**Kick-off: duplex LC fibre patch cord with a single cable**

Data-centre technicians need a patch cord that links transceivers and patch panels in crowded racks. It carries a transmit and a receive fibre, single-mode, in one round cable, with a duplex LC plug at each end. We plan 300,000 cords a year.

**It must fit** LC duplex ports to IEC 61754-20:
- Two square noses, 4.42 to 4.52 mm, at 6.25 mm pitch, in openings of 4.69 mm.
- Ferrules of 1.249 mm. The port's sleeve holder needs a nose bore of 3.1 mm, 3.0 mm deep.
- The port's catch engages 8.6 mm behind the nose. Its lip is about 3.4 mm above each axis.
- Free ferrule tip 10.3 to 10.5 mm ahead of the catch; travel at least 0.8 mm; 5 to 6 N with the tip 9.6 to 10.2 mm ahead.

**Room**
- Plug at most 13.5 mm wide and 12.5 mm high.
- At most 80 mm from its front to the end of its strain relief.
- Cable at most 2.5 mm thick, at least 1.8 m long, routed round guides of 30 mm radius.

**Use**
- Swapped with the rack running and without tools. One thumb, at most 20 N, frees both sides of a mated plug.
- The cord is drawn out backwards through bundles without its latches hooking other cords.
- A latched plug holds a 60 N straight pull and a 15 N side pull on the cable. Neither may reach the glass.
- Transmitter must meet receiver.
- Insertion loss at most 0.3 dB, return loss at least 50 dB.
- Polished tips are protected in storage, with nothing touching them.

**Environment**
- Indoor air, -20 to 60 °C. No water sealing.
- Connector bodies UL 94 V-0.

Processes and suppliers are open.

**Design reasoning**

**What the port leaves me**

The port fixes the nose, the ferrule and the catch. The shape of the latch and everything behind it are mine to choose. Three loads matter: 60 N along the cable, or 30 N per latch; 15 N sideways; and up to 6 N from each ferrule spring. The spring adds to the pull, so each connector carries about 36 N.

**Two connectors in one shell**

One moulding could carry both noses. I prefer two separate connectors in a common housing: each is loaded from its rear, and the pair can still be changed over if the wiring check fails.

Each connector is a front body closed by a rear cap. The cap's neck lies in the housing's front wall and in a bulkhead behind it, a bearing 4.0 mm long with 0.02 mm above and below. With the housing's base pressed home, tilt is 0.04/4.0, under 0.6°, which moves the nose by about 0.16 mm; the 0.05 mm play of its hooks can more than double that. The 1.2 mm front wall alone would allow 1.9° and nearly 0.5 mm.

The housing is open underneath, so both connectors and their fibres are laid in sideways. A base closes it with four hooks that snap into side holes. The housing starts 5.5 mm behind the catch, which leaves room for the port's face.

**A resin for thin springs**

The nose bore leaves a wall of 0.69 mm, and latch and trigger must bend at every release. I choose V-0 nylon 6 for all four rigid mouldings. It fills thin walls and should spring back from about 3.6% strain. Polycarbonate would hold its size better, but it flows less easily and tolerates repeated strain less. The price is moisture: at 0.8% swelling the 4.47 mm frame grows to 4.51 mm.

**Glass on glass**

Each fibre is glued into a bought zirconia ferrule, pressed into a brass holder. The holder's 45° cone rests on a seat in the front body, which sets the tip 10.4 mm ahead of the catch. Its hexagon stops rotation and offers six positions for tuning the core's offset. The rear cap's nose stops it after 1.0 mm.

The spring is 0.32 mm stainless wire, 2.1 mm outside, with 14 active coils. Its rate is 70,000 × 0.32⁴ / (8 × 1.78³ × 14) = 1.16 N/mm. It is 11.6 mm long free and 7.4 mm fitted, which gives 4.9 N at rest and 5.1 to 5.8 N over the mated range. A PTFE tube through it guides the fibre and keeps epoxy off the coils.

**One thumb, two latches**

A sliding boot could release the latches, but then a tug on the boot would unplug the cord. I use a trigger rooted on the housing, which reaches forward over both latch levers. It also covers the lever tips, which would otherwise hook other cords on the way out.

The ears stand 4.3 mm above the axis and must pass under the lip at 3.4 mm. Fully pressed they lie at 3.1 mm, where the levers stop on the housing. The trigger's leaf is 0.47 mm thick and turns 21°: 0.235 mm × 0.37 rad over some 4.5 mm of bending length is about 2% strain.

**A latch that is also a strut**

The latch is rooted at the nose, so a pull on the cord compresses it. A steep arm would bend under that load, so I keep it nearly in line, rising at 10.5°. It tapers from 0.7 to 0.55 mm and is 3.3 mm wide. At the waist 36 N gives 36 / (0.55 × 3.3) = 20 MPa, before bending. I estimate buckling at about 80 N on the cord in moist nylon, a thin margin over 60 N. At 60 °C the resin is about half as stiff, so 40 N or less would buckle it: a miss. The arm must be thicker or the resin stiffer.

**From two fibres to one cable**

The cable is bought: a 2.0 mm PVC jacket, aramid yarn and two bend-insensitive fibres rated for a 7.5 mm radius. In the housing each fibre moves about 2.4 mm sideways over 11 mm. As two equal arcs that is 11² / (4 × 2.4), or about 13 mm radius. Below about 8.5 mm of length it would break the 7.5 mm limit, and this sets much of the housing's length. The fibres stay loose beyond the ferrules, so they slide back into the cable when a ferrule moves.

**Keeping the pull off the glass**

Yarn and jacket are crimped on a brass post by a stepped copper sleeve. The post's square head pulls on a boss in the housing: 60 N on 6.5 mm² is 9 MPa. The bulkhead then pulls on the rear caps' anchors, and their barbs on the front bodies. Each pair of barbs bears on about 1.06 mm², so 36 N gives 34 MPa, the highest bearing pressure in the path.

A 30 mm shrink sleeve and a slotted TPE boot spread the bending where the cable leaves.

**Tools for 600,000 and 1,200,000 pieces**

At these numbers six pieces are injection moulded.
- **Front body:** the halves part sideways, to free latch and windows, with a core from each end. The gate sits in a 0.2 mm hollow, clear of the port.
- **Rear cap:** the halves free one barb each, and two pins meet at the spring's seat.
- **Housing:** slides form the front, the rear bore and the side holes.
- **Base:** a straight pull, because nothing lies under the barbs.
- **Boot and dust cap:** soft enough to strip off their cores.

Holder and post are turned from hexagon and square bar, so their flats come with the stock, and are nickel plated. The crimp sleeve is cold-headed, the guide tube cut from extrusion, the spring coiled. Cable, ferrules and shrink sleeve are bought.

**Order of assembly**

1. Thread boot, shrink sleeve, crimp sleeve and housing on the cable. Put the post into the housing from inside.
2. Strip the jacket, lead the fibres through the post, and thread a rear cap and a spring on each.
3. Press ferrules into holders, fit the guide tubes, and glue and cleave the fibres.
4. Load each front body and snap in its rear cap.
5. Lay both connectors in the housing, check the crossover, and snap in the base.
6. Crimp yarn and jacket, shrink the sleeve, push the boot home.
7. Polish, inspect, measure, cap and coil.

**Check against the brief**

- **Nose and pitch:** met at 4.47 and 6.25 mm. Swollen to 4.51 mm, the frame leaves the mould only 0.01 mm; it must be drawn nearer 4.45 mm.
- **Ferrule, nose bore and catch:** met at the given sizes.
- **Tip and travel:** travel met at 1.0 mm. The tip's 10.4 mm swells to 10.44 mm; whether tolerances fit in the 0.06 mm left is to be worked out.
- **Spring force:** to be tested. The calculated 5.1 to 5.8 N is only 0.1 N above the lower limit, and a slightly thinner wire would use that up. It needs a lower rate and more free length.
- **Plug room:** met. 12.0 mm wide, about 10.9 mm high over the trigger's ribs, and 66.4 mm from ferrule tip to sleeve end.
- **Cable:** met at 2.0 mm thick and about 2 m long. Loss round 30 mm guides is to be tested.
- **Release:** the ears clear the lip by about 0.3 mm. I estimate 13 to 18 N at the thumb when mated; to be tested.
- **Live swap without tools:** met; press and pull.
- **Snagging:** the lever tips are covered; to be tested in a bundle.
- **60 N pull:** missed at 60 °C until the latch changes, then to be tested. Weak spots are latch buckling, the barbs, and the ears, which need a friction of about 0.15 to stay on the catch.
- **15 N side pull:** likely missed up or down, else to be tested. I estimate 23 MPa at the neck bearings. A pull up or down also loads the base's hooks, which bear on less than 0.3 mm² each. Acting 17.7 mm behind the necks' middle, it puts about 60 N on the front two, or over 100 MPa, far above moist nylon's yield of about 45 MPa; the barbs must be larger.
- **Load kept off the glass:** the straight pull's load path passes it by, but the yarn's stretch strains the fibres too; their slack is to be worked out. A side pull could press the frame against the ferrule holder, which has only 0.1 mm a side; to be tested.
- **Transmit to receive:** met; wired A to B.
- **Optical loss:** to be tested on every cord.
- **Tip protection:** met; each dust cap leaves 1.1 mm before the tip.
- **Temperature:** missed at 60 °C until the latch changes, then to be tested.
- **V-0:** the grade is V-0; its rating at walls near 0.5 mm is to be confirmed.

design.py (build123d, millimetres) builds the pieces and their assembly, and ends with product, the parts list, where each made piece names the folder of its shop programs. Its other words: bodies: what moves as one, the first standing still; joins: how the copies of a body hold; joints: a tree, each at 0 in the pose drawn; holds_by: the pair that keeps a setting, or hand, or load; loose: taken away before the rest moves; stops: copies that meet at the end of a range; followers: pushed along until they touch; springs: their two ends; cables: drawn only; order: each copy with the way it comes from, and how far; show: about six seconds of the product at work; set: formed after fitting; limbs: a latch, tab or flap that bends as part of its piece; yearly: how many are made in a year; spec: the ratings, loads, sizes and flows of such a product; tools: tool points with their payload.

FILE: design.py
"""LC uniboot duplex fibre patch cord. Each piece lies along X, with its origin on the axis at its front face."""
from math import cos, hypot, radians, sin, sqrt, tan

from build123d import *


# LC duplex plug, IEC 61754-20; places are measured back from the nose
PITCH = 6.25
FRAME, FRAME_R = 4.47, 0.4
NOSE_BORE, NOSE_DEPTH = 3.1, 3.0  # room for the port's sleeve holder
CATCH_X, TIP_TO_CATCH = 8.6, 10.4
LATCH_W, EARS_W, LEVER_W = 3.3, 4.3, 2.3
FERRULE_D, FERRULE_L, FERRULE_OUT, GLASS_D = 1.249, 6.4, 4.9, 0.125
TIP_X = CATCH_X - TIP_TO_CATCH
STROKE = 1.0  # of the sprung ferrule

RESIN = "PA6 V0"
DRAFT, CORE_DRAFT = 1, 0.6
PLAY, SNAP_PLAY = 0.1, 0.05  # beside a moulding, and past a catch
FIT = 0.02  # a side, in the seats that keep the two connectors straight
GRIP = 0.2  # by which a soft bore is smaller than its seat

# Front body and latch
BODY_L, NOSE_EDGE = 12.1, 0.3
WINDOW_X, WINDOW_L, WINDOW_H, WINDOW_R = 9.2, 1.2, 1.7, 0.15
SLIT_X, SLIT_W = 3.9, 1.0
POCKET, POCKET_R, SEAT_D = 3.45, 0.5, 2.2
GATE_X, GATE_R, GATE_DEPTH = 3.0, 2, 0.2
# It bears the cord's pull as a strut; pressed to its stop, the ears lie below the top of its root
LATCH_X, HEEL_X, KNEE_X, LATCH_TOP, LATCH_T, WAIST_T, LATCH_ANGLE = 1.0, 2.2, 3.8, 3.25, 0.7, 0.55, 10.5
EAR_X, EAR_FLAT, EAR_T = 6.7, 0.8, 0.9
RAMP_L, CREST_T, LEVER_T, LEVER_END_T, LEVER_END, LEVER_ANGLE = 0.8, 1.5, 1.35, 1.0, 14.2, 23
LIP_X, LIP_T, LIP_TOP, LIP_R = 12.9, 0.7, 7.1, 0.25
ROOT_R, KNEE_R, HEEL_R = 0.4, 5, 0.3

# Ferrule holder, guide tube and spring
HOLDER_X = TIP_X + FERRULE_OUT
HEX_AF, HEX_L, CONE_D = 2.6, 1.8, 1.9
SOCKET_D, SOCKET_L, SOCKET_MOUTH, LEAD_ANGLE = FERRULE_D - 0.012, 1.35, 1.4, 30  # a press fit
STEP_D, STOP_X, FIBRE_BORE = 1.191, FERRULE_L - FERRULE_OUT, 0.6  # a drill of 3/64 inch runs on to the ferrule's seat
TUBE_D, TUBE_WALL, TUBE_L = 1.3, 0.15, 7.0
SPIGOT_D, SPIGOT_L, TAIL_D, TAIL_L = 1.4, 1.0, TUBE_D - 2 * TUBE_WALL, 2.2
TAIL_BARB_D, TAIL_BARB_L, TAIL_END_D, TAIL_LEAD = 1.1, 1.0, 0.9, 0.4
SPRING_D, WIRE_D, COILS, SPRING_L, SPRING_FREE = 2.1, 0.32, 14, 7.4, 11.6
SPRING_X = HOLDER_X + HEX_L

# Rear cap
CAP_X = SPRING_X + STROKE
FLANGE_X, FLANGE_L, FLANGE_CONE, FLANGE_END_D = BODY_L + PLAY, 1.9, 0.7, 4.8
WELL_D, CAP_BORE, CAP_MOUTH = 2.35, 1.4, 2.0
BARB, BARB_LAND, BARB_H = 0.33, 0.3, 1.5
NECK_W, NECK_H, NECK_L, NECK_R = 2.4, 3.2, 4.0, 0.3
ANCHOR_W, ANCHOR_H, ANCHOR_L = 3.8, 3.7, 0.9

# Housing, trigger and base; places are measured back from the housing's front
HOUSING_X = FLANGE_X + FLANGE_L
HOUSING_L, HOUSING_W, HOUSING_H = 16.4, 12, 5.6
CORNER_X, REAR_W, CORNER_R, EDGE = 12.7, 7.2, 0.5, 0.3
HOLES_X, HOLE_Z, HOLE_L, HOLE_H, HOLE_R = (2.1, 11.7), 1.2, 0.9, 0.7, 0.1
RECESS_D, RECESS_L = 4.6, 0.5
WALL, ROOF, FLOOR, FRONT_WALL, REAR_WALL, INSIDE_R = 0.7, 0.7, 0.9, 1.2, 1.4, 0.2
BULKHEAD_T, RIB_T, BOSS_X = 1.0, 0.7, 14
ARM_W, ARM_ROOT, ARM_TIP, HOOK_W, HOOK_BARB, HOOK_H = 1.4, 0.55, 0.35, 0.8, 0.4, 0.5
LUG_L, LUG_W, LUG_H = 0.7, 2, 0.9
TRIGGER_W, TRIGGER_X, TRIGGER_FOOT, FOOT_R, CAM_R = 9, 9.5, 1.2, 0.25, 1
TRIGGER_BACK = [(4.1, 6.4), (1.3, 7.55), (-1.9, 8.0)]  # (x, z) along the arc that the thumb presses
TRIGGER_CAM = [(-1.9, 7.45), (-0.6, 7.3), (0.8, 6.1), (3.8, 6.05), (7.0, 3.9)]  # (x, z) along its underside
GRIPS, GRIP_R, GRIP_H = 6, 0.3, 0.15
# Each leaf bends about a point (x, z) near its middle, by so many degrees, until the levers lie on the housing
TRIGGER_AT, TRIGGER_DOWN = (6.1, 4.7), 21.2
LATCH_AT, LATCH_DOWN = (4.8, 3.0), 17.8

# Crimp post and crimp sleeve
HEAD_W, HEAD_D, HEAD_L, POST_D = 3.4, 4.5, 0.9, 2.4
POST_MOUTH, THROAT_D, THROAT_L, POST_BORE = 2.0, 1.3, 4.5, 0.9
THROAT_POINT = THROAT_D / 2 / tan(radians(118 / 2))  # the drill's cone
GROOVES, GROOVE_W, GROOVE_D, GROOVE_PITCH = 3, 0.5, 2.15, 1.0
SUPPORT_D, SUPPORT_L, SUPPORT_EDGE = 1.55, 2.2, 0.1
YARN_T, SQUEEZED_T = 0.05, 0.18  # the yarn, and the jacket's wall of 0.3, under the crimp
CRIMP_D, CRIMP_L, CRIMP_STEP, CRIMP_TAIL_D = 3.0, 3.2, 0.6, 2.4
BOOT_X, BOOT_LIP_L = HOUSING_X + HOUSING_L - RECESS_L + PLAY, 0.6
POST_X = HOUSING_X + BOSS_X - HEAD_L
CRIMP_X = BOOT_X + BOOT_LIP_L + PLAY
SHRINK_X = CRIMP_X + CRIMP_L + CRIMP_STEP
POST_L = SHRINK_X + SUPPORT_L - POST_X
GROOVES_X = [CRIMP_L / 2 + (k - (GROOVES - 1) / 2) * GROOVE_PITCH for k in range(GROOVES)]  # from the crimp sleeve's front

# Cable, shrink sleeve, boot and dust cap
CABLE_D, SHRINK_D, SHRINK_L = 2.0, 2.7, 30
COATED_D, FAN = 0.25, 0.2  # a fibre, and its slope as it leaves the rear cap
BOOT_L, BOOT_D, BOOT_END_D = 20, 4.3, 3.6
BOOT_MOUTH, BOOT_LEAD, BOOT_LIP_D = 3.0, 0.3, 2.5
SLOTS, SLOT_X, SLOT_PITCH, SLOT_W, SLOT_WEB = 7, 10.9, 1.3, 0.45, 1.8
FLAT_X, FLAT_L, FLAT_DEPTH = 3.5, 1.6, 0.2
DUST_X, DUST_HEAD_D, DUST_HEAD_L, DUST_D, DUST_R = -4.1, 4.6, 0.8, 2.95, 0.25
DUST_L = NOSE_DEPTH - DUST_X
DUST_END_D, DUST_FLOOR, DUST_BORE, DUST_MOUTH = 2.8, 1.2, 1.35, 1.6
RING_X, RING_L, RING_LEAD = 3.6, 1.0, 0.5

UNDERSIDE = Plane.XY.offset(-HOUSING_H / 2)


def across(x):
    """The plane across the axis at x."""
    return Plane.YZ.offset(x)


def turned(*points):
    """A round solid from its half section, as (x, diameter)."""
    with BuildPart() as solid:
        with BuildSketch():
            Polygon(*[(x, d / 2) for x, d in points], align=None)
        revolve(axis=Axis.X)
    return solid.part


def lead_in(x, mouth, way=1):
    """The cone that opens a bore to its mouth at x."""
    return turned((x, 0), (x + way * mouth / 2 / tan(radians(LEAD_ANGLE)), 0), (x, mouth))


def tube(plane, diameter, wall, length):
    with BuildPart() as solid:
        with BuildSketch(plane):
            Circle(diameter / 2)
            Circle(diameter / 2 - wall, mode=Mode.SUBTRACT)
        extrude(amount=length)
    return solid.part


def coned_hexagon(flats, length):
    """A hexagon with a 45 degree cone in front."""
    with BuildPart() as hexagon:
        with BuildSketch(across(0)):
            RegularPolygon(flats / 2, 6, major_radius=False)
        extrude(amount=length)
        add(turned((0, 0), (length, 0), (length, CONE_D + 2 * length), (0, CONE_D)), mode=Mode.INTERSECT)
    return hexagon.part


def on_latch(x, up=0):
    """A point of the latch, so far above its underside, which is steeper behind the catch."""
    rise = (min(x, CATCH_X) - KNEE_X) * tan(radians(LATCH_ANGLE)) + max(x - CATCH_X, 0) * tan(radians(LEVER_ANGLE))
    return x, LATCH_TOP - LATCH_T + rise + up


def body_room():
    """The inside of the front body, behind its nose bore."""
    with BuildPart() as room:
        # Cone seat and hexagon guide of the ferrule holder
        with BuildSketch(across(NOSE_DEPTH)):
            Circle(SEAT_D / 2)
        extrude(amount=HEX_L)
        with Locations((HOLDER_X, 0, 0)):
            add(coned_hexagon(HEX_AF + 2 * PLAY, STROKE + HEX_L))
        # Pocket for the rear cap, slit above and below so that it spreads over the barbs
        with BuildSketch(across(BODY_L)):
            RectangleRounded(POCKET, POCKET, POCKET_R)
        extrude(amount=CAP_X - 2 * PLAY - BODY_L, taper=CORE_DRAFT)
        with BuildSketch() as slit:
            with Locations((BODY_L, 0)):
                Trapezoid(SLIT_W, BODY_L - SLIT_X, 90 - CORE_DRAFT, rotation=90, align=(Align.CENTER, Align.MIN))
            fillet(slit.vertices().group_by(Axis.X)[0], ROOT_R)
        extrude(amount=FRAME / 2, both=True)
    return room.part


def make_front_body():
    top, heel = FRAME / 2, (HEEL_X, LATCH_TOP - LATCH_T)
    with BuildPart() as body:
        with BuildSketch(across(0)):
            RectangleRounded(FRAME, FRAME, FRAME_R)
        extrude(amount=BODY_L)
        chamfer(body.edges().group_by(Axis.X)[0], NOSE_EDGE)
        # Latch: its root and springy arm
        with BuildSketch(Plane.XZ) as arm:
            Polygon((LATCH_X, top), (HEEL_X, top), heel, on_latch(KNEE_X), on_latch(EAR_X), on_latch(EAR_X, WAIST_T),
                    (KNEE_X, LATCH_TOP), (LATCH_X, LATCH_TOP), align=None)
            for corner, radius in ((LATCH_X, LATCH_TOP), ROOT_R), ((KNEE_X, LATCH_TOP), KNEE_R), (on_latch(KNEE_X), KNEE_R), (heel, HEEL_R):
                fillet(arm.vertices().sort_by_distance(corner)[0], radius)
        extrude(amount=LATCH_W / 2, both=True)
        # Its ears: a lead-in, and the upright face that catches in the LC port
        with BuildSketch(Plane.XZ):
            Polygon(on_latch(EAR_X), on_latch(CATCH_X), on_latch(CATCH_X, EAR_T), on_latch(CATCH_X - EAR_FLAT, EAR_T - PLAY),
                    on_latch(EAR_X, WAIST_T), align=None)
        extrude(amount=EARS_W / 2, both=True)
        # Its narrow lever: a crest, the lip that the trigger bears on, and an end that stops on the housing
        with BuildSketch(Plane.XZ) as lever:
            crest = on_latch(EAR_X + RAMP_L, CREST_T)
            Polygon(on_latch(EAR_X), on_latch(CATCH_X), on_latch(LEVER_END), (LIP_X + LIP_T, LIP_TOP), (LIP_X, LIP_TOP),
                    on_latch(LIP_X, LEVER_END_T), on_latch(CATCH_X, LEVER_T), crest, on_latch(EAR_X, WAIST_T), align=None)
            for corner in on_latch(LEVER_END), (LIP_X + LIP_T, LIP_TOP), (LIP_X, LIP_TOP), crest:
                fillet(lever.vertices().sort_by_distance(corner)[0], LIP_R)
        extrude(amount=LEVER_W / 2, both=True)
        # A hollow underneath keeps the gate's scar off the port
        with BuildSketch(Plane.XZ), Locations((GATE_X, GATE_DEPTH - top - GATE_R)):
            Circle(GATE_R)
        extrude(amount=FRAME, both=True, mode=Mode.SUBTRACT)
        with BuildSketch(across(0)):
            Circle(NOSE_BORE / 2)
        extrude(amount=NOSE_DEPTH, mode=Mode.SUBTRACT)
        add(body_room(), mode=Mode.SUBTRACT)
        with BuildSketch(Plane.XZ), Locations((WINDOW_X, 0)):
            RectangleRounded(WINDOW_L, WINDOW_H, WINDOW_R)
        extrude(amount=FRAME, both=True, mode=Mode.SUBTRACT)
    return body.part


def cap_bore():
    """The way of the guide tube and the fibre through the rear cap, from the spring's seat to a flared mouth."""
    seat, end = SPRING_L - STROKE, HOUSING_X + NECK_L + ANCHOR_L - CAP_X
    wide = CAP_BORE + 2 * (end - seat) * tan(radians(CORE_DRAFT))
    return turned((seat, 0), (end, 0), (end, wide), (seat, CAP_BORE)) + lead_in(end, CAP_MOUTH, -1)


def make_rear_cap():
    flange, neck = FLANGE_X - CAP_X, HOUSING_X - CAP_X
    catch = WINDOW_X + WINDOW_L / 2 - CAP_X
    foot, root, crest = catch - WINDOW_L + PLAY, POCKET / 2 - PLAY, POCKET / 2 + BARB
    with BuildPart() as cap:
        # Flange: the frame's outline, with its rear corners coned
        with BuildSketch(across(flange)):
            RectangleRounded(FRAME, FRAME, FRAME_R)
        extrude(amount=FLANGE_L)
        add(turned((neck, FLANGE_END_D), (neck, 2 * FRAME), (neck - FLANGE_CONE, 2 * FRAME), (neck - FLANGE_CONE, hypot(FRAME, FRAME))), mode=Mode.SUBTRACT)
        # Nose, with a barb for each window of the front body
        with BuildSketch(across(flange)):
            RectangleRounded(POCKET - 2 * FIT, POCKET - 2 * FIT, POCKET_R)
        extrude(amount=-flange, taper=CORE_DRAFT)
        with BuildSketch():
            Polygon((foot, 0), (catch, 0), (catch, crest), (catch - BARB_LAND, crest), (foot, root), align=None)
            mirror(about=Plane.XZ)
        extrude(amount=BARB_H / 2, both=True)
        # The neck lies in the housing's front wall and bulkhead, which flange and anchor hold between them
        with BuildSketch(across(neck)):
            RectangleRounded(NECK_W, NECK_H, NECK_R)
        extrude(amount=NECK_L)
        with BuildSketch(across(neck + NECK_L)):
            RectangleRounded(ANCHOR_W, ANCHOR_H, NECK_R)
        extrude(amount=ANCHOR_L)
        # Well for the spring
        with BuildSketch(across(0)):
            Circle(WELL_D / 2)
        extrude(amount=SPRING_L - STROKE, taper=CORE_DRAFT, mode=Mode.SUBTRACT)
        add(cap_bore(), mode=Mode.SUBTRACT)
    return cap.part


def housing_plan(side=0, front=0, rear=0):
    """The housing's outline from above, drawn in by so much at its sides and ends."""
    slope = (HOUSING_W - REAR_W) / 2 / (HOUSING_L - CORNER_X)
    corner = CORNER_X - side * (hypot(1, slope) - 1) / slope
    wide, end = HOUSING_W / 2 - side, HOUSING_L - rear
    narrow = wide - (end - corner) * slope
    return (front, -wide), (corner, -wide), (end, -narrow), (end, narrow), (corner, wide), (front, wide)


def housing_block():
    with BuildPart() as block:
        with BuildSketch(UNDERSIDE):
            Polygon(*housing_plan(front=-WALL), align=None)
        extrude(amount=HOUSING_H, taper=DRAFT)
        split(bisect_by=across(0))  # the flanges bear on a square face
        fillet(block.edges().group_by(Axis.Z)[1], CORNER_R)
        chamfer(block.edges().group_by(Axis.Z)[-1], EDGE)
    return block.part


def housing_room():
    # Open underneath
    with BuildPart() as room:
        with BuildSketch(UNDERSIDE):
            Polygon(*housing_plan(WALL, FRONT_WALL, REAR_WALL), align=None)
        extrude(amount=HOUSING_H - ROOF, taper=DRAFT)
        fillet(room.edges() - room.edges().group_by(Axis.Z)[0], INSIDE_R)
    return room.part


def cable_seat(end=HOUSING_L):
    """The bore for the crimp post, and the recess for the boot's rim."""
    recess, bore = HOUSING_L - RECESS_L, POST_D + PLAY
    return turned((BOSS_X, 0), (end, 0), (end, RECESS_D), (recess, RECESS_D), (recess, bore), (BOSS_X, bore))


def make_housing():
    top = HOUSING_H / 2
    with BuildPart() as housing:
        add(housing_block())
        add(housing_room(), mode=Mode.SUBTRACT)
        # Holes for the base's hooks
        with BuildSketch(Plane.XZ), Locations(*[(x, HOLE_Z) for x in HOLES_X]):
            RectangleRounded(HOLE_L, HOLE_H, HOLE_R)
        extrude(amount=HOUSING_W, both=True, mode=Mode.SUBTRACT)
        # A bulkhead, braced to the front wall, is the necks' second bearing; a boss bears the crimp post, and its cheeks
        # keep the square head from turning; all stop the base
        with BuildSketch(Plane.XY.offset(top - ROOF)):
            with Locations((NECK_L - BULKHEAD_T / 2, 0)):
                Rectangle(BULKHEAD_T, HOUSING_W - WALL)
            with Locations((NECK_L / 2, 0)), GridLocations(0, PITCH - NECK_W - RIB_T, 1, 2):
                Rectangle(NECK_L - BULKHEAD_T, RIB_T + 2 * FIT)
            with Locations((BOSS_X - HEAD_L, 0)):
                RectangleRounded(HOUSING_L - REAR_WALL / 2 - BOSS_X + HEAD_L, HEAD_W + 2 * RIB_T, INSIDE_R, align=(Align.MIN, Align.CENTER))
                Rectangle(2 * HEAD_L, HEAD_W + 2 * FIT, mode=Mode.SUBTRACT)
        extrude(amount=ROOF + FLOOR - HOUSING_H, taper=CORE_DRAFT)
        # Notches for the necks, which wedge into their tops
        with BuildSketch(across(0)) as notches:
            with Locations((-PITCH / 2, -top), (PITCH / 2, -top)):
                Trapezoid(NECK_W + PLAY, top + NECK_H / 2 + FIT, 90 - CORE_DRAFT, align=(Align.CENTER, Align.MIN))
            fillet(notches.vertices().group_by(Axis.Y)[-1], NECK_R)
        extrude(amount=NECK_L, mode=Mode.SUBTRACT)
        add(cable_seat(), mode=Mode.SUBTRACT)
        # Trigger: a ribbed back for the thumb, and a cam underneath that bears on both latches
        with BuildSketch(Plane.XZ) as trigger:
            with BuildLine():
                back = ThreePointArc(*TRIGGER_BACK)
                Polyline(TRIGGER_BACK[-1], *TRIGGER_CAM, (TRIGGER_X - TRIGGER_FOOT, top), (TRIGGER_X, top), TRIGGER_BACK[0])
            make_face()
            for corner, radius in zip([TRIGGER_BACK[-1], *TRIGGER_CAM], (LIP_R, LIP_R, CAM_R, CAM_R, CAM_R, KNEE_R)):
                fillet(trigger.vertices().sort_by_distance(corner)[0], radius)
            spots = [back @ ((k + 0.7) / (GRIPS + 1.5)) for k in range(GRIPS)]
            with Locations(*[p + (back.arc_center - p).normalized() * (GRIP_R - GRIP_H) for p in spots]):
                Circle(GRIP_R)
        extrude(amount=TRIGGER_W / 2, both=True)
        root = [e for e in housing.edges().filter_by(Axis.Y) if abs(e.center().Z - top) < 0.01 and abs(e.length - TRIGGER_W) < 0.01]
        fillet(root, FOOT_R)
    return housing.part


def make_base():
    # Closes the housing from below
    top, inset, floor = HOUSING_H / 2, WALL + 1.5 * PLAY, FLOOR - HOUSING_H / 2
    side, catch = HOUSING_W / 2 - inset, HOLE_Z - HOLE_H / 2 + SNAP_PLAY
    rim, tip = side + (catch - floor) * tan(radians(CORE_DRAFT)), catch + HOOK_H
    with BuildPart() as base:
        with BuildSketch(UNDERSIDE):
            Polygon(*housing_plan(inset, FRONT_WALL + PLAY, REAR_WALL + PLAY), align=None)
        extrude(amount=FLOOR)
        # Tongues fill the notches under the rear caps' necks
        with BuildSketch(across(0)), Locations((-PITCH / 2, -top), (PITCH / 2, -top)):
            Rectangle(NECK_W, top - NECK_H / 2 - FIT, align=(Align.CENTER, Align.MIN))
        extrude(amount=NECK_L - PLAY)
        # A lug keeps the crimp post from being pushed in
        with BuildSketch(Plane.XY.offset(floor)), Locations((POST_X - HOUSING_X - PLAY - LUG_L / 2, 0)):
            Rectangle(LUG_L, LUG_W)
        extrude(amount=LUG_H, taper=DRAFT)
        # Four springy arms, each with a barb
        with BuildSketch(*[across(x) for x in HOLES_X]):
            Polygon((side - ARM_ROOT, floor), (side, floor), (rim, catch), (rim, tip), (rim - ARM_TIP, tip), align=None)
            mirror(about=Plane.YZ)
        extrude(amount=ARM_W / 2, both=True)
        with BuildSketch(*[across(x) for x in HOLES_X]):
            Polygon((rim, catch), (rim + HOOK_BARB, catch), (rim + HOOK_BARB, catch + PLAY), (rim, tip), align=None)
            mirror(about=Plane.YZ)
        extrude(amount=HOOK_W / 2, both=True)
    return base.part


def make_ferrule():
    # Bought, with a lead-in and a funnel for the fibre at its rear; its tip is polished to a dome of R12 with the fibre in it, and is drawn flat
    with BuildPart() as ferrule:
        add(tube(across(0), FERRULE_D, (FERRULE_D - GLASS_D) / 2, FERRULE_L))
        rear, front = ferrule.edges().filter_by(GeomType.CIRCLE).group_by(SortBy.RADIUS)[-1].sort_by(Axis.X, reverse=True)
        chamfer(front, 0.25)
        chamfer(rear, 0.2)
        add(lead_in(FERRULE_L, FIBRE_BORE, -1), mode=Mode.SUBTRACT)
    return ferrule.part


def make_ferrule_holder():
    # Cone and hexagon, a spigot for the spring and a barbed tail for the guide tube
    step = HEX_L + SPIGOT_L
    end = step + TAIL_L
    with BuildPart() as holder:
        add(coned_hexagon(HEX_AF, HEX_L))
        add(turned((HEX_L, 0), (end, 0), (end, TAIL_END_D), (end - TAIL_LEAD, TAIL_BARB_D), (end - TAIL_BARB_L, TAIL_BARB_D),
                   (end - TAIL_BARB_L, TAIL_D), (step, TAIL_D), (step, SPIGOT_D), (HEX_L, SPIGOT_D)))
        # The ferrule is pressed down on the socket's flat floor, which sets how far it stands out
        with Locations(Plane.ZY):
            CounterBoreHole(FIBRE_BORE / 2, STEP_D / 2, STOP_X, end)
            Hole(SOCKET_D / 2, SOCKET_L)
        add(lead_in(0, SOCKET_MOUTH), mode=Mode.SUBTRACT)
    return holder.part


def make_guide_tube():
    # Runs through the whole spring and keeps the epoxy from it
    return tube(across(0), TUBE_D, TUBE_WALL, TUBE_L)


def make_spring():
    # Stainless wire (G 70 GPa), 1.16 N/mm: 4.9 N at rest, 5.1 to 5.8 N over the LC's mated range
    return tube(Plane.XY, SPRING_D, WIRE_D, SPRING_L)

def make_crimp_post():
    # Its square head pulls on the housing's boss, the yarn is pressed into the grooves, and its thin tail goes inside the jacket,
    # where it bears the crimp and leaves the fibres free to slide
    crimp, step = CRIMP_X - POST_X, POST_L - SUPPORT_L - CRIMP_STEP
    with BuildPart() as post:
        with BuildSketch(across(0)):
            Rectangle(HEAD_W, HEAD_W)
            Circle(HEAD_D / 2, mode=Mode.INTERSECT)
        extrude(amount=HEAD_L)
        add(turned((0, 0), (POST_L, 0), (POST_L, SUPPORT_D), (step + CRIMP_STEP, SUPPORT_D), (step, POST_D), (0, POST_D)))
        chamfer(post.edges().group_by(Axis.X)[-1], SUPPORT_EDGE)
        with BuildSketch(), Locations(*[(crimp + x, GROOVE_D / 2) for x in GROOVES_X]):
            Rectangle(GROOVE_W, POST_D, align=(Align.CENTER, Align.MIN))
        revolve(axis=Axis.X, mode=Mode.SUBTRACT)
        with Locations(Plane.ZY):
            Hole(POST_BORE / 2, POST_L)
            Hole(THROAT_D / 2, THROAT_L)
        add(turned((THROAT_L, 0), (THROAT_L + THROAT_POINT, 0), (THROAT_L, THROAT_D)), mode=Mode.SUBTRACT)
        add(lead_in(0, POST_MOUTH), mode=Mode.SUBTRACT)
    return post.part


def make_crimp_sleeve():
    # As crimped: the front is dented into the post's grooves over the yarn, the tail squeezes the jacket on the post's tail
    step, dent, half = CRIMP_L + CRIMP_STEP, POST_D - GROOVE_D, GROOVE_W / 2
    front = [(0, 0), *[(x + dx, less) for x in GROOVES_X for dx, less in ((-half, 0), (-half / 2, dent), (half / 2, dent), (half, 0))], (CRIMP_L, 0)]
    inside, outside = ([*[(x, d - less) for x, less in front], (step, tail), (step + SUPPORT_L, tail)]
                       for d, tail in ((POST_D + 2 * YARN_T, SUPPORT_D + 2 * SQUEEZED_T), (CRIMP_D, CRIMP_TAIL_D)))
    return turned(*inside, *outside[::-1])


def make_shrink_sleeve():
    # Bought; as shrunk on the crimp sleeve's tail and on the jacket
    step = SUPPORT_L + CRIMP_STEP
    return turned((0, CRIMP_TAIL_D), (SUPPORT_L, CRIMP_TAIL_D), (step, CABLE_D), (SHRINK_L, CABLE_D),
                  (SHRINK_L, SHRINK_D), (step, SHRINK_D), (SUPPORT_L, CRIMP_D), (0, CRIMP_D))


def boot_room():
    # A lead-in, a lip that catches before the crimp sleeve, the seat on that sleeve, and a taper down to the shrink sleeve
    seat, bore = SHRINK_X + SUPPORT_L - BOOT_X, CRIMP_D - GRIP
    return turned((0, 0), (BOOT_L, 0), (BOOT_L, SHRINK_D), (seat, bore), (BOOT_LIP_L, bore), (BOOT_LIP_L, BOOT_LIP_D),
                  (BOOT_LEAD, BOOT_LIP_D), (0, BOOT_MOUTH))


def make_boot():
    with BuildPart() as boot:
        add(turned((0, 0), (BOOT_L, 0), (BOOT_L, BOOT_END_D), (0, BOOT_D)))
        add(boot_room(), mode=Mode.SUBTRACT)
        # Pairs of slots, in turn at the sides and above and below
        for k in range(SLOTS):
            with BuildSketch(across(SLOT_X + k * SLOT_PITCH)), PolarLocations(SLOT_WEB / 2, 2, start_angle=90 * k):
                Rectangle(BOOT_D, BOOT_D, align=(Align.MIN, Align.CENTER))
            extrude(amount=SLOT_W / 2, both=True, mode=Mode.SUBTRACT)
        # A small sunk flat near the housing
        with BuildSketch(Plane.XY.offset(BOOT_D / 2 - FLAT_DEPTH)), Locations((FLAT_X, 0)):
            Rectangle(FLAT_L, BOOT_D)
        extrude(amount=FLAT_DEPTH, mode=Mode.SUBTRACT)
    return boot.part


def make_dust_cap():
    # A soft ring in its bore grips the ferrule, and it bottoms in the nose bore, so that nothing touches the tip
    ring = FERRULE_D - GRIP
    with BuildPart() as cap:
        add(turned((0, 0), (DUST_L, 0), (DUST_L, DUST_END_D), (DUST_HEAD_L, DUST_D), (DUST_HEAD_L, DUST_HEAD_D), (0, DUST_HEAD_D)))
        add(turned((DUST_FLOOR, 0), (DUST_L, 0), (DUST_L, DUST_MOUTH), (RING_X + RING_L + RING_LEAD, DUST_BORE), (RING_X + RING_L, ring),
                   (RING_X, ring), (RING_X - RING_LEAD, DUST_BORE), (DUST_FLOOR, DUST_BORE)), mode=Mode.SUBTRACT)
        fillet(cap.edges().filter_by(GeomType.CIRCLE).sort_by(SortBy.RADIUS)[-3:], DUST_R)
    return cap.part


PLUGS = [Location((-64.5, -128.5, HOUSING_H / 2), (0, 0, 33.5)), Location((99.5, -9, HOUSING_H / 2), (0, 0, 218.5))]
BOOT_TWISTS = 35, 225
COIL_X, COIL_Y, COIL_R, STRAND, TWIST_AT = -23.5, 16.5, 77, 2.2, 135
TAIL_IN = [(11, -77.5, 3, 46), (27.5, -57.5, 3.1, 56), (44.5, -25, 1, 65)]
TAIL_OUT = [(-88.5, -28.5, 1, 300), (-59.5, -61.5, 1, 325), (-21, -73.5, 1, 0), (22, -63, 1, 22)]
LANES = [plug * Pos(0, y, 0) for plug in PLUGS for y in (-PITCH / 2, PITCH / 2)]
ENDS, WAYS = list(enumerate(PLUGS, 1)), list(enumerate(LANES, 1))
BLUE, YELLOW, WHITE = "#1673e6 plastic", "#f7d417 plastic", "#f6f6f8 plastic"


def spot(place, x, y=0, z=0):
    return list((place * Pos(x, y, z)).position)


def way(place, x, y=0):
    return list((place * Pos(x, y)).position - place.position)


def lying(x, y, z, heading):
    return ["frame", [x, y, z], [cos(radians(heading)), sin(radians(heading)), 0]]


def coil():
    path, end = [], 3 * 360 + 180
    for angle in sorted([*range(0, end + 1, 30), *range(TWIST_AT, end, 360)]):
        turns, past = divmod(angle - TWIST_AT, 360)
        twist = radians(90 * turns + (45 if past else 0))
        out, up = (STRAND / sqrt(2) * f(twist) for f in (cos, sin))
        if 240 <= angle % 360 <= 300 and up < 0:
            out = abs(out)
        r, z = COIL_R + out, CABLE_D / 2 + max(abs(out), abs(up)) + up
        path.append(lying(COIL_X + r * cos(radians(angle)), COIL_Y + r * sin(radians(angle)), z, angle + 90))
    return path


def jacket():
    # From one crimp post round the coil to the other; its ends lie on over the posts' tails, and are drawn only up to them
    ends = POST_X + POST_L, SHRINK_X + SHRINK_L
    return [*[["frame", spot(PLUGS[0], x), way(PLUGS[0], 1)] for x in ends], *[lying(*p) for p in TAIL_IN], *coil(),
            *[lying(*p) for p in TAIL_OUT], *[["frame", spot(PLUGS[1], x), way(PLUGS[1], -1)] for x in ends[::-1]]]


def fibre(n):
    # One coated fibre: glued in its ferrule, bent at R12 or more in the housing, and loose in post and jacket,
    # into which it slides back when the ferrule is pushed in
    lane, plug, side = LANES[n - 1], PLUGS[(n - 1) // 2], (-1) ** n
    back = way(plug, 1)
    return [*[[f"ferrule {n}", spot(lane, x), back] for x in (TIP_X + FERRULE_L, SPRING_X + SPIGOT_L + TUBE_L)],
            ["frame", spot(lane, HOUSING_X + NECK_L, -side * (CAP_BORE - COATED_D - PLAY) / 2), way(plug, 1, -side * FAN)],
            *[["frame", spot(plug, POST_X + x, side * (POST_BORE - COATED_D - 2 * PLAY) / 2), back] for x in (POST_MOUTH, POST_L)]]


def put(side, travel, *copies):
    return {"put": list(copies), "from": side, "travel": travel}


def plug_steps(k):
    """The order in which plug k is put together."""
    plug, pair, steps = PLUGS[k - 1], (2 * k - 1, 2 * k), []
    front, rear, below = way(plug, -1), way(plug, 1), [0, 0, -1]
    for n in pair:
        steps += [{"group": f"ferrule {n}", "steps": [{"put": [f"Ferrule holder-{n}"]}, put(front, 5, f"Ferrule-{n}"), put(rear, 5, f"Guide tube-{n}")]},
                  {"group": f"connector {n}", "steps": [{"put": [f"Front body-{n}"]}, put(rear, 16, f"@ferrule {n}"), put(rear, 12, f"Spring-{n}"),
                                                        put(rear, 12, f"Rear cap-{n}")]}]
    return [*steps, {"group": f"plug {k}", "steps": [
        {"put": [f"Housing-{k}"]}, {"put": [f"Crimp post-{k}"], "path": [way(plug, HEAD_L - POST_L), [0, 0, -8]]},
        *[put(below, 12, f"@connector {n}") for n in pair], put(below, 8, f"Base-{k}"),
        put(rear, 8, f"Crimp sleeve-{k}"), put(rear, 8, f"Shrink sleeve-{k}"), put(rear, 38, f"Boot-{k}"),
        put(front, 8, *[f"Dust cap-{n}" for n in pair])]}, put([0, 0, 1], 20, f"@plug {k}")]


if __name__ == "__main__":
    front_body, rear_cap, housing, base = make_front_body(), make_rear_cap(), make_housing(), make_base()
    ferrule, holder, guide_tube, spring = make_ferrule(), make_ferrule_holder(), make_guide_tube(), make_spring()
    post, crimp_sleeve, shrink_sleeve = make_crimp_post(), make_crimp_sleeve(), make_shrink_sleeve()
    boot, dust_cap = make_boot(), make_dust_cap()
    assembly = Compound(children=[
        *[plug * Pos(HOUSING_X) * housing for plug in PLUGS],  # Housing
        *[plug * Pos(HOUSING_X) * base for plug in PLUGS],  # Base
        *[lane * front_body for lane in LANES],  # Front body
        *[lane * Pos(CAP_X) * rear_cap for lane in LANES],  # Rear cap
        *[lane * Pos(TIP_X) * ferrule for lane in LANES],  # Ferrule
        *[lane * Pos(HOLDER_X) * holder for lane in LANES],  # Ferrule holder
        *[lane * Pos(SPRING_X + SPIGOT_L) * guide_tube for lane in LANES],  # Guide tube
        *[lane * Pos(SPRING_X) * Rot(Y=90) * spring for lane in LANES],  # Spring
        *[lane * Pos(DUST_X) * dust_cap for lane in LANES],  # Dust cap
        *[plug * Pos(POST_X) * post for plug in PLUGS],  # Crimp post
        *[plug * Pos(CRIMP_X) * crimp_sleeve for plug in PLUGS],  # Crimp sleeve
        *[plug * Pos(SHRINK_X) * shrink_sleeve for plug in PLUGS],  # Shrink sleeve
        *[plug * Pos(BOOT_X) * Rot(X=twist) * boot for plug, twist in zip(PLUGS, BOOT_TWISTS)],  # Boot
    ])

product = {
    "name": "LC uniboot duplex fibre patch cord",
    "yearly": 300000,
    "pieces": {
        "Housing": {"folder": "housing", "material": RESIN, "finish": BLUE},
        "Base": {"folder": "base", "material": RESIN, "finish": BLUE},
        "Front body": {"folder": "front_body", "material": RESIN, "finish": BLUE},
        "Rear cap": {"folder": "rear_cap", "material": RESIN, "finish": BLUE},
        "Ferrule": {"bought": "LC zirconia ferrule 1.249 x 6.4, bore 0.125", "material": "zirconia ceramic", "finish": WHITE, "grams": 0.05},
        "Ferrule holder": {"folder": "ferrule_holder", "material": "brass C360", "finish": "nickel"},
        "Guide tube": {"folder": "guide_tube", "material": "PTFE", "finish": WHITE},
        "Spring": {"folder": "spring", "material": "stainless spring steel 301", "finish": "stainless steel"},
        "Dust cap": {"folder": "dust_cap", "material": "TPE", "finish": WHITE},
        "Crimp post": {"folder": "crimp_post", "material": "brass C360", "finish": "nickel"},
        "Crimp sleeve": {"folder": "crimp_sleeve", "material": "copper", "finish": "copper", "set": True},
        "Shrink sleeve": {"bought": "heat-shrink tube 3.2/1.6 x 30", "material": "polyolefin", "finish": "#fade40 plastic", "grams": 0.08},
        "Boot": {"folder": "boot", "material": "TPE", "finish": WHITE},
    },
    "bodies": {
        "frame": ["Housing-1", "Housing-2"],
        **{f"ferrule {n}": [f"Ferrule-{n}", f"Ferrule holder-{n}", f"Guide tube-{n}"] for n, _ in WAYS},
        **{f"cap {n}": [f"Dust cap-{n}"] for n, _ in WAYS},
    },
    "joins": [
        *[[f"{a}-{n}", f"{b}-{n}", how] for n, _ in WAYS for a, b, how in
          [("Ferrule", "Ferrule holder", "press"), ("Guide tube", "Ferrule holder", "press"), ("Rear cap", "Front body", "snap")]],
        *[[f"{a}-{k}", f"{b}-{k}", how] for k, _ in ENDS for a, b, how in
          [("Base", "Housing", "snap"), ("Crimp sleeve", "Crimp post", "crimp"), ("Shrink sleeve", "Crimp sleeve", "press"), ("Boot", "Crimp sleeve", "press")]],
    ],
    "joints": [
        *[{"name": f"float {n}", "type": "slide", "on": "frame", "moves": f"ferrule {n}", "at": spot(lane, HOLDER_X), "axis": way(lane, 1),
           "range": [0, STROKE]} for n, lane in WAYS],
        *[{"name": f"uncap {n}", "type": "slide", "on": f"ferrule {n}", "moves": f"cap {n}", "at": spot(lane, TIP_X), "axis": way(lane, -1),
           "range": [0, 10], "loose": True, "holds_by": [f"Dust cap-{n}", f"Ferrule-{n}"]} for n, lane in WAYS],
    ],
    "limbs": [
        *[{"name": f"trigger {k}", "of": f"Housing-{k}", "box": [[-3, -HOUSING_W / 2, HOUSING_H / 2 + 2 * FOOT_R], [TRIGGER_X + 1, HOUSING_W / 2, 9]],
           "at": spot(plug, HOUSING_X + TRIGGER_AT[0], 0, TRIGGER_AT[1]), "axis": way(plug, 0, -1), "range": [0, TRIGGER_DOWN]} for k, plug in ENDS],
        *[{"name": f"latch {n}", "of": f"Front body-{n}", "box": [[HEEL_X + HEEL_R, -FRAME / 2, FRAME / 2 + 0.1], [LEVER_END + 1, FRAME / 2, LIP_TOP + 1]],
           "at": spot(lane, LATCH_AT[0], 0, LATCH_AT[1]), "axis": way(lane, 0, 1), "range": [0, LATCH_DOWN]} for n, lane in WAYS],
    ],
    "followers": [{"joint": f"latch {n}", "between": [f"latch {n}", f"trigger {(n + 1) // 2}"], "toward": -1} for n, _ in WAYS],
    "stops": [
        *[{"joint": f"float {n}", "at": at, "between": [f"Ferrule holder-{n}", f"{seat}-{n}"]}
          for n, _ in WAYS for at, seat in [(0, "Front body"), (STROKE, "Rear cap")]],
        *[{"joint": f"latch {n}", "at": LATCH_DOWN, "between": [f"latch {n}", f"Housing-{(n + 1) // 2}"]} for n, _ in WAYS],
    ],
    "springs": [{"copy": f"Spring-{n}", "from": [f"ferrule {n}", spot(lane, SPRING_X)], "to": ["frame", spot(lane, SPRING_X + SPRING_L)]} for n, lane in WAYS],
    # The cable is bought: two bend-insensitive single-mode fibres, wired A to B, and aramid yarn in one round PVC jacket
    # The fibres are drawn only as far as the jacket; the yarn under each crimp and the epoxy in each ferrule and holder are left out
    "cables": [
        {"d": CABLE_D, "finish": YELLOW, "through": jacket()},
        *[{"d": COATED_D, "finish": WHITE, "through": fibre(n)} for n, _ in WAYS],
        *[{"d": GLASS_D, "finish": "clear", "through": [[f"ferrule {n}", spot(lane, x), way(lane, 1)] for x in (TIP_X, TIP_X + FERRULE_L)]} for n, lane in WAYS],
    ],
    # Boot, sleeves, housing, post, rear caps and springs are threaded on the cable first, and the fibres are glued before the plug is shut
    "order": [*plug_steps(1), *plug_steps(2)],
    "show": [
        {"move": {f"uncap {n}": 10 for n, _ in WAYS}, "seconds": 1.2},
        *[{"move": {f"float {n}": to for n, _ in WAYS}, "seconds": 0.7} for to in (STROKE, 0)],
        *[{"move": {f"trigger {k}": to for k, _ in ENDS}, "seconds": 1.1} for to in (TRIGGER_DOWN, 0)],
        {"move": {f"uncap {n}": 0 for n, _ in WAYS}, "seconds": 1.2},
    ],
    "spec": {
        "mates": [["Front body-1", "LC duplex plug"], ["Front body-3", "LC duplex plug"]],
        "swap": {"pull": way(PLUGS[0], 1), "grip": "Housing-1", "release": "trigger 1", "tools": False},
        "work": [{"drive": "trigger 1", "by": "finger", "out": "latch 1", "travel": 15}],
        # A straight pull and a side pull on the cable
        "loads": [{"on": "Crimp sleeve-1", "newtons": 60, "way": way(PLUGS[0], 1)}, {"on": "Crimp sleeve-1", "newtons": 15, "way": [0, 0, -1]}],
    },
}
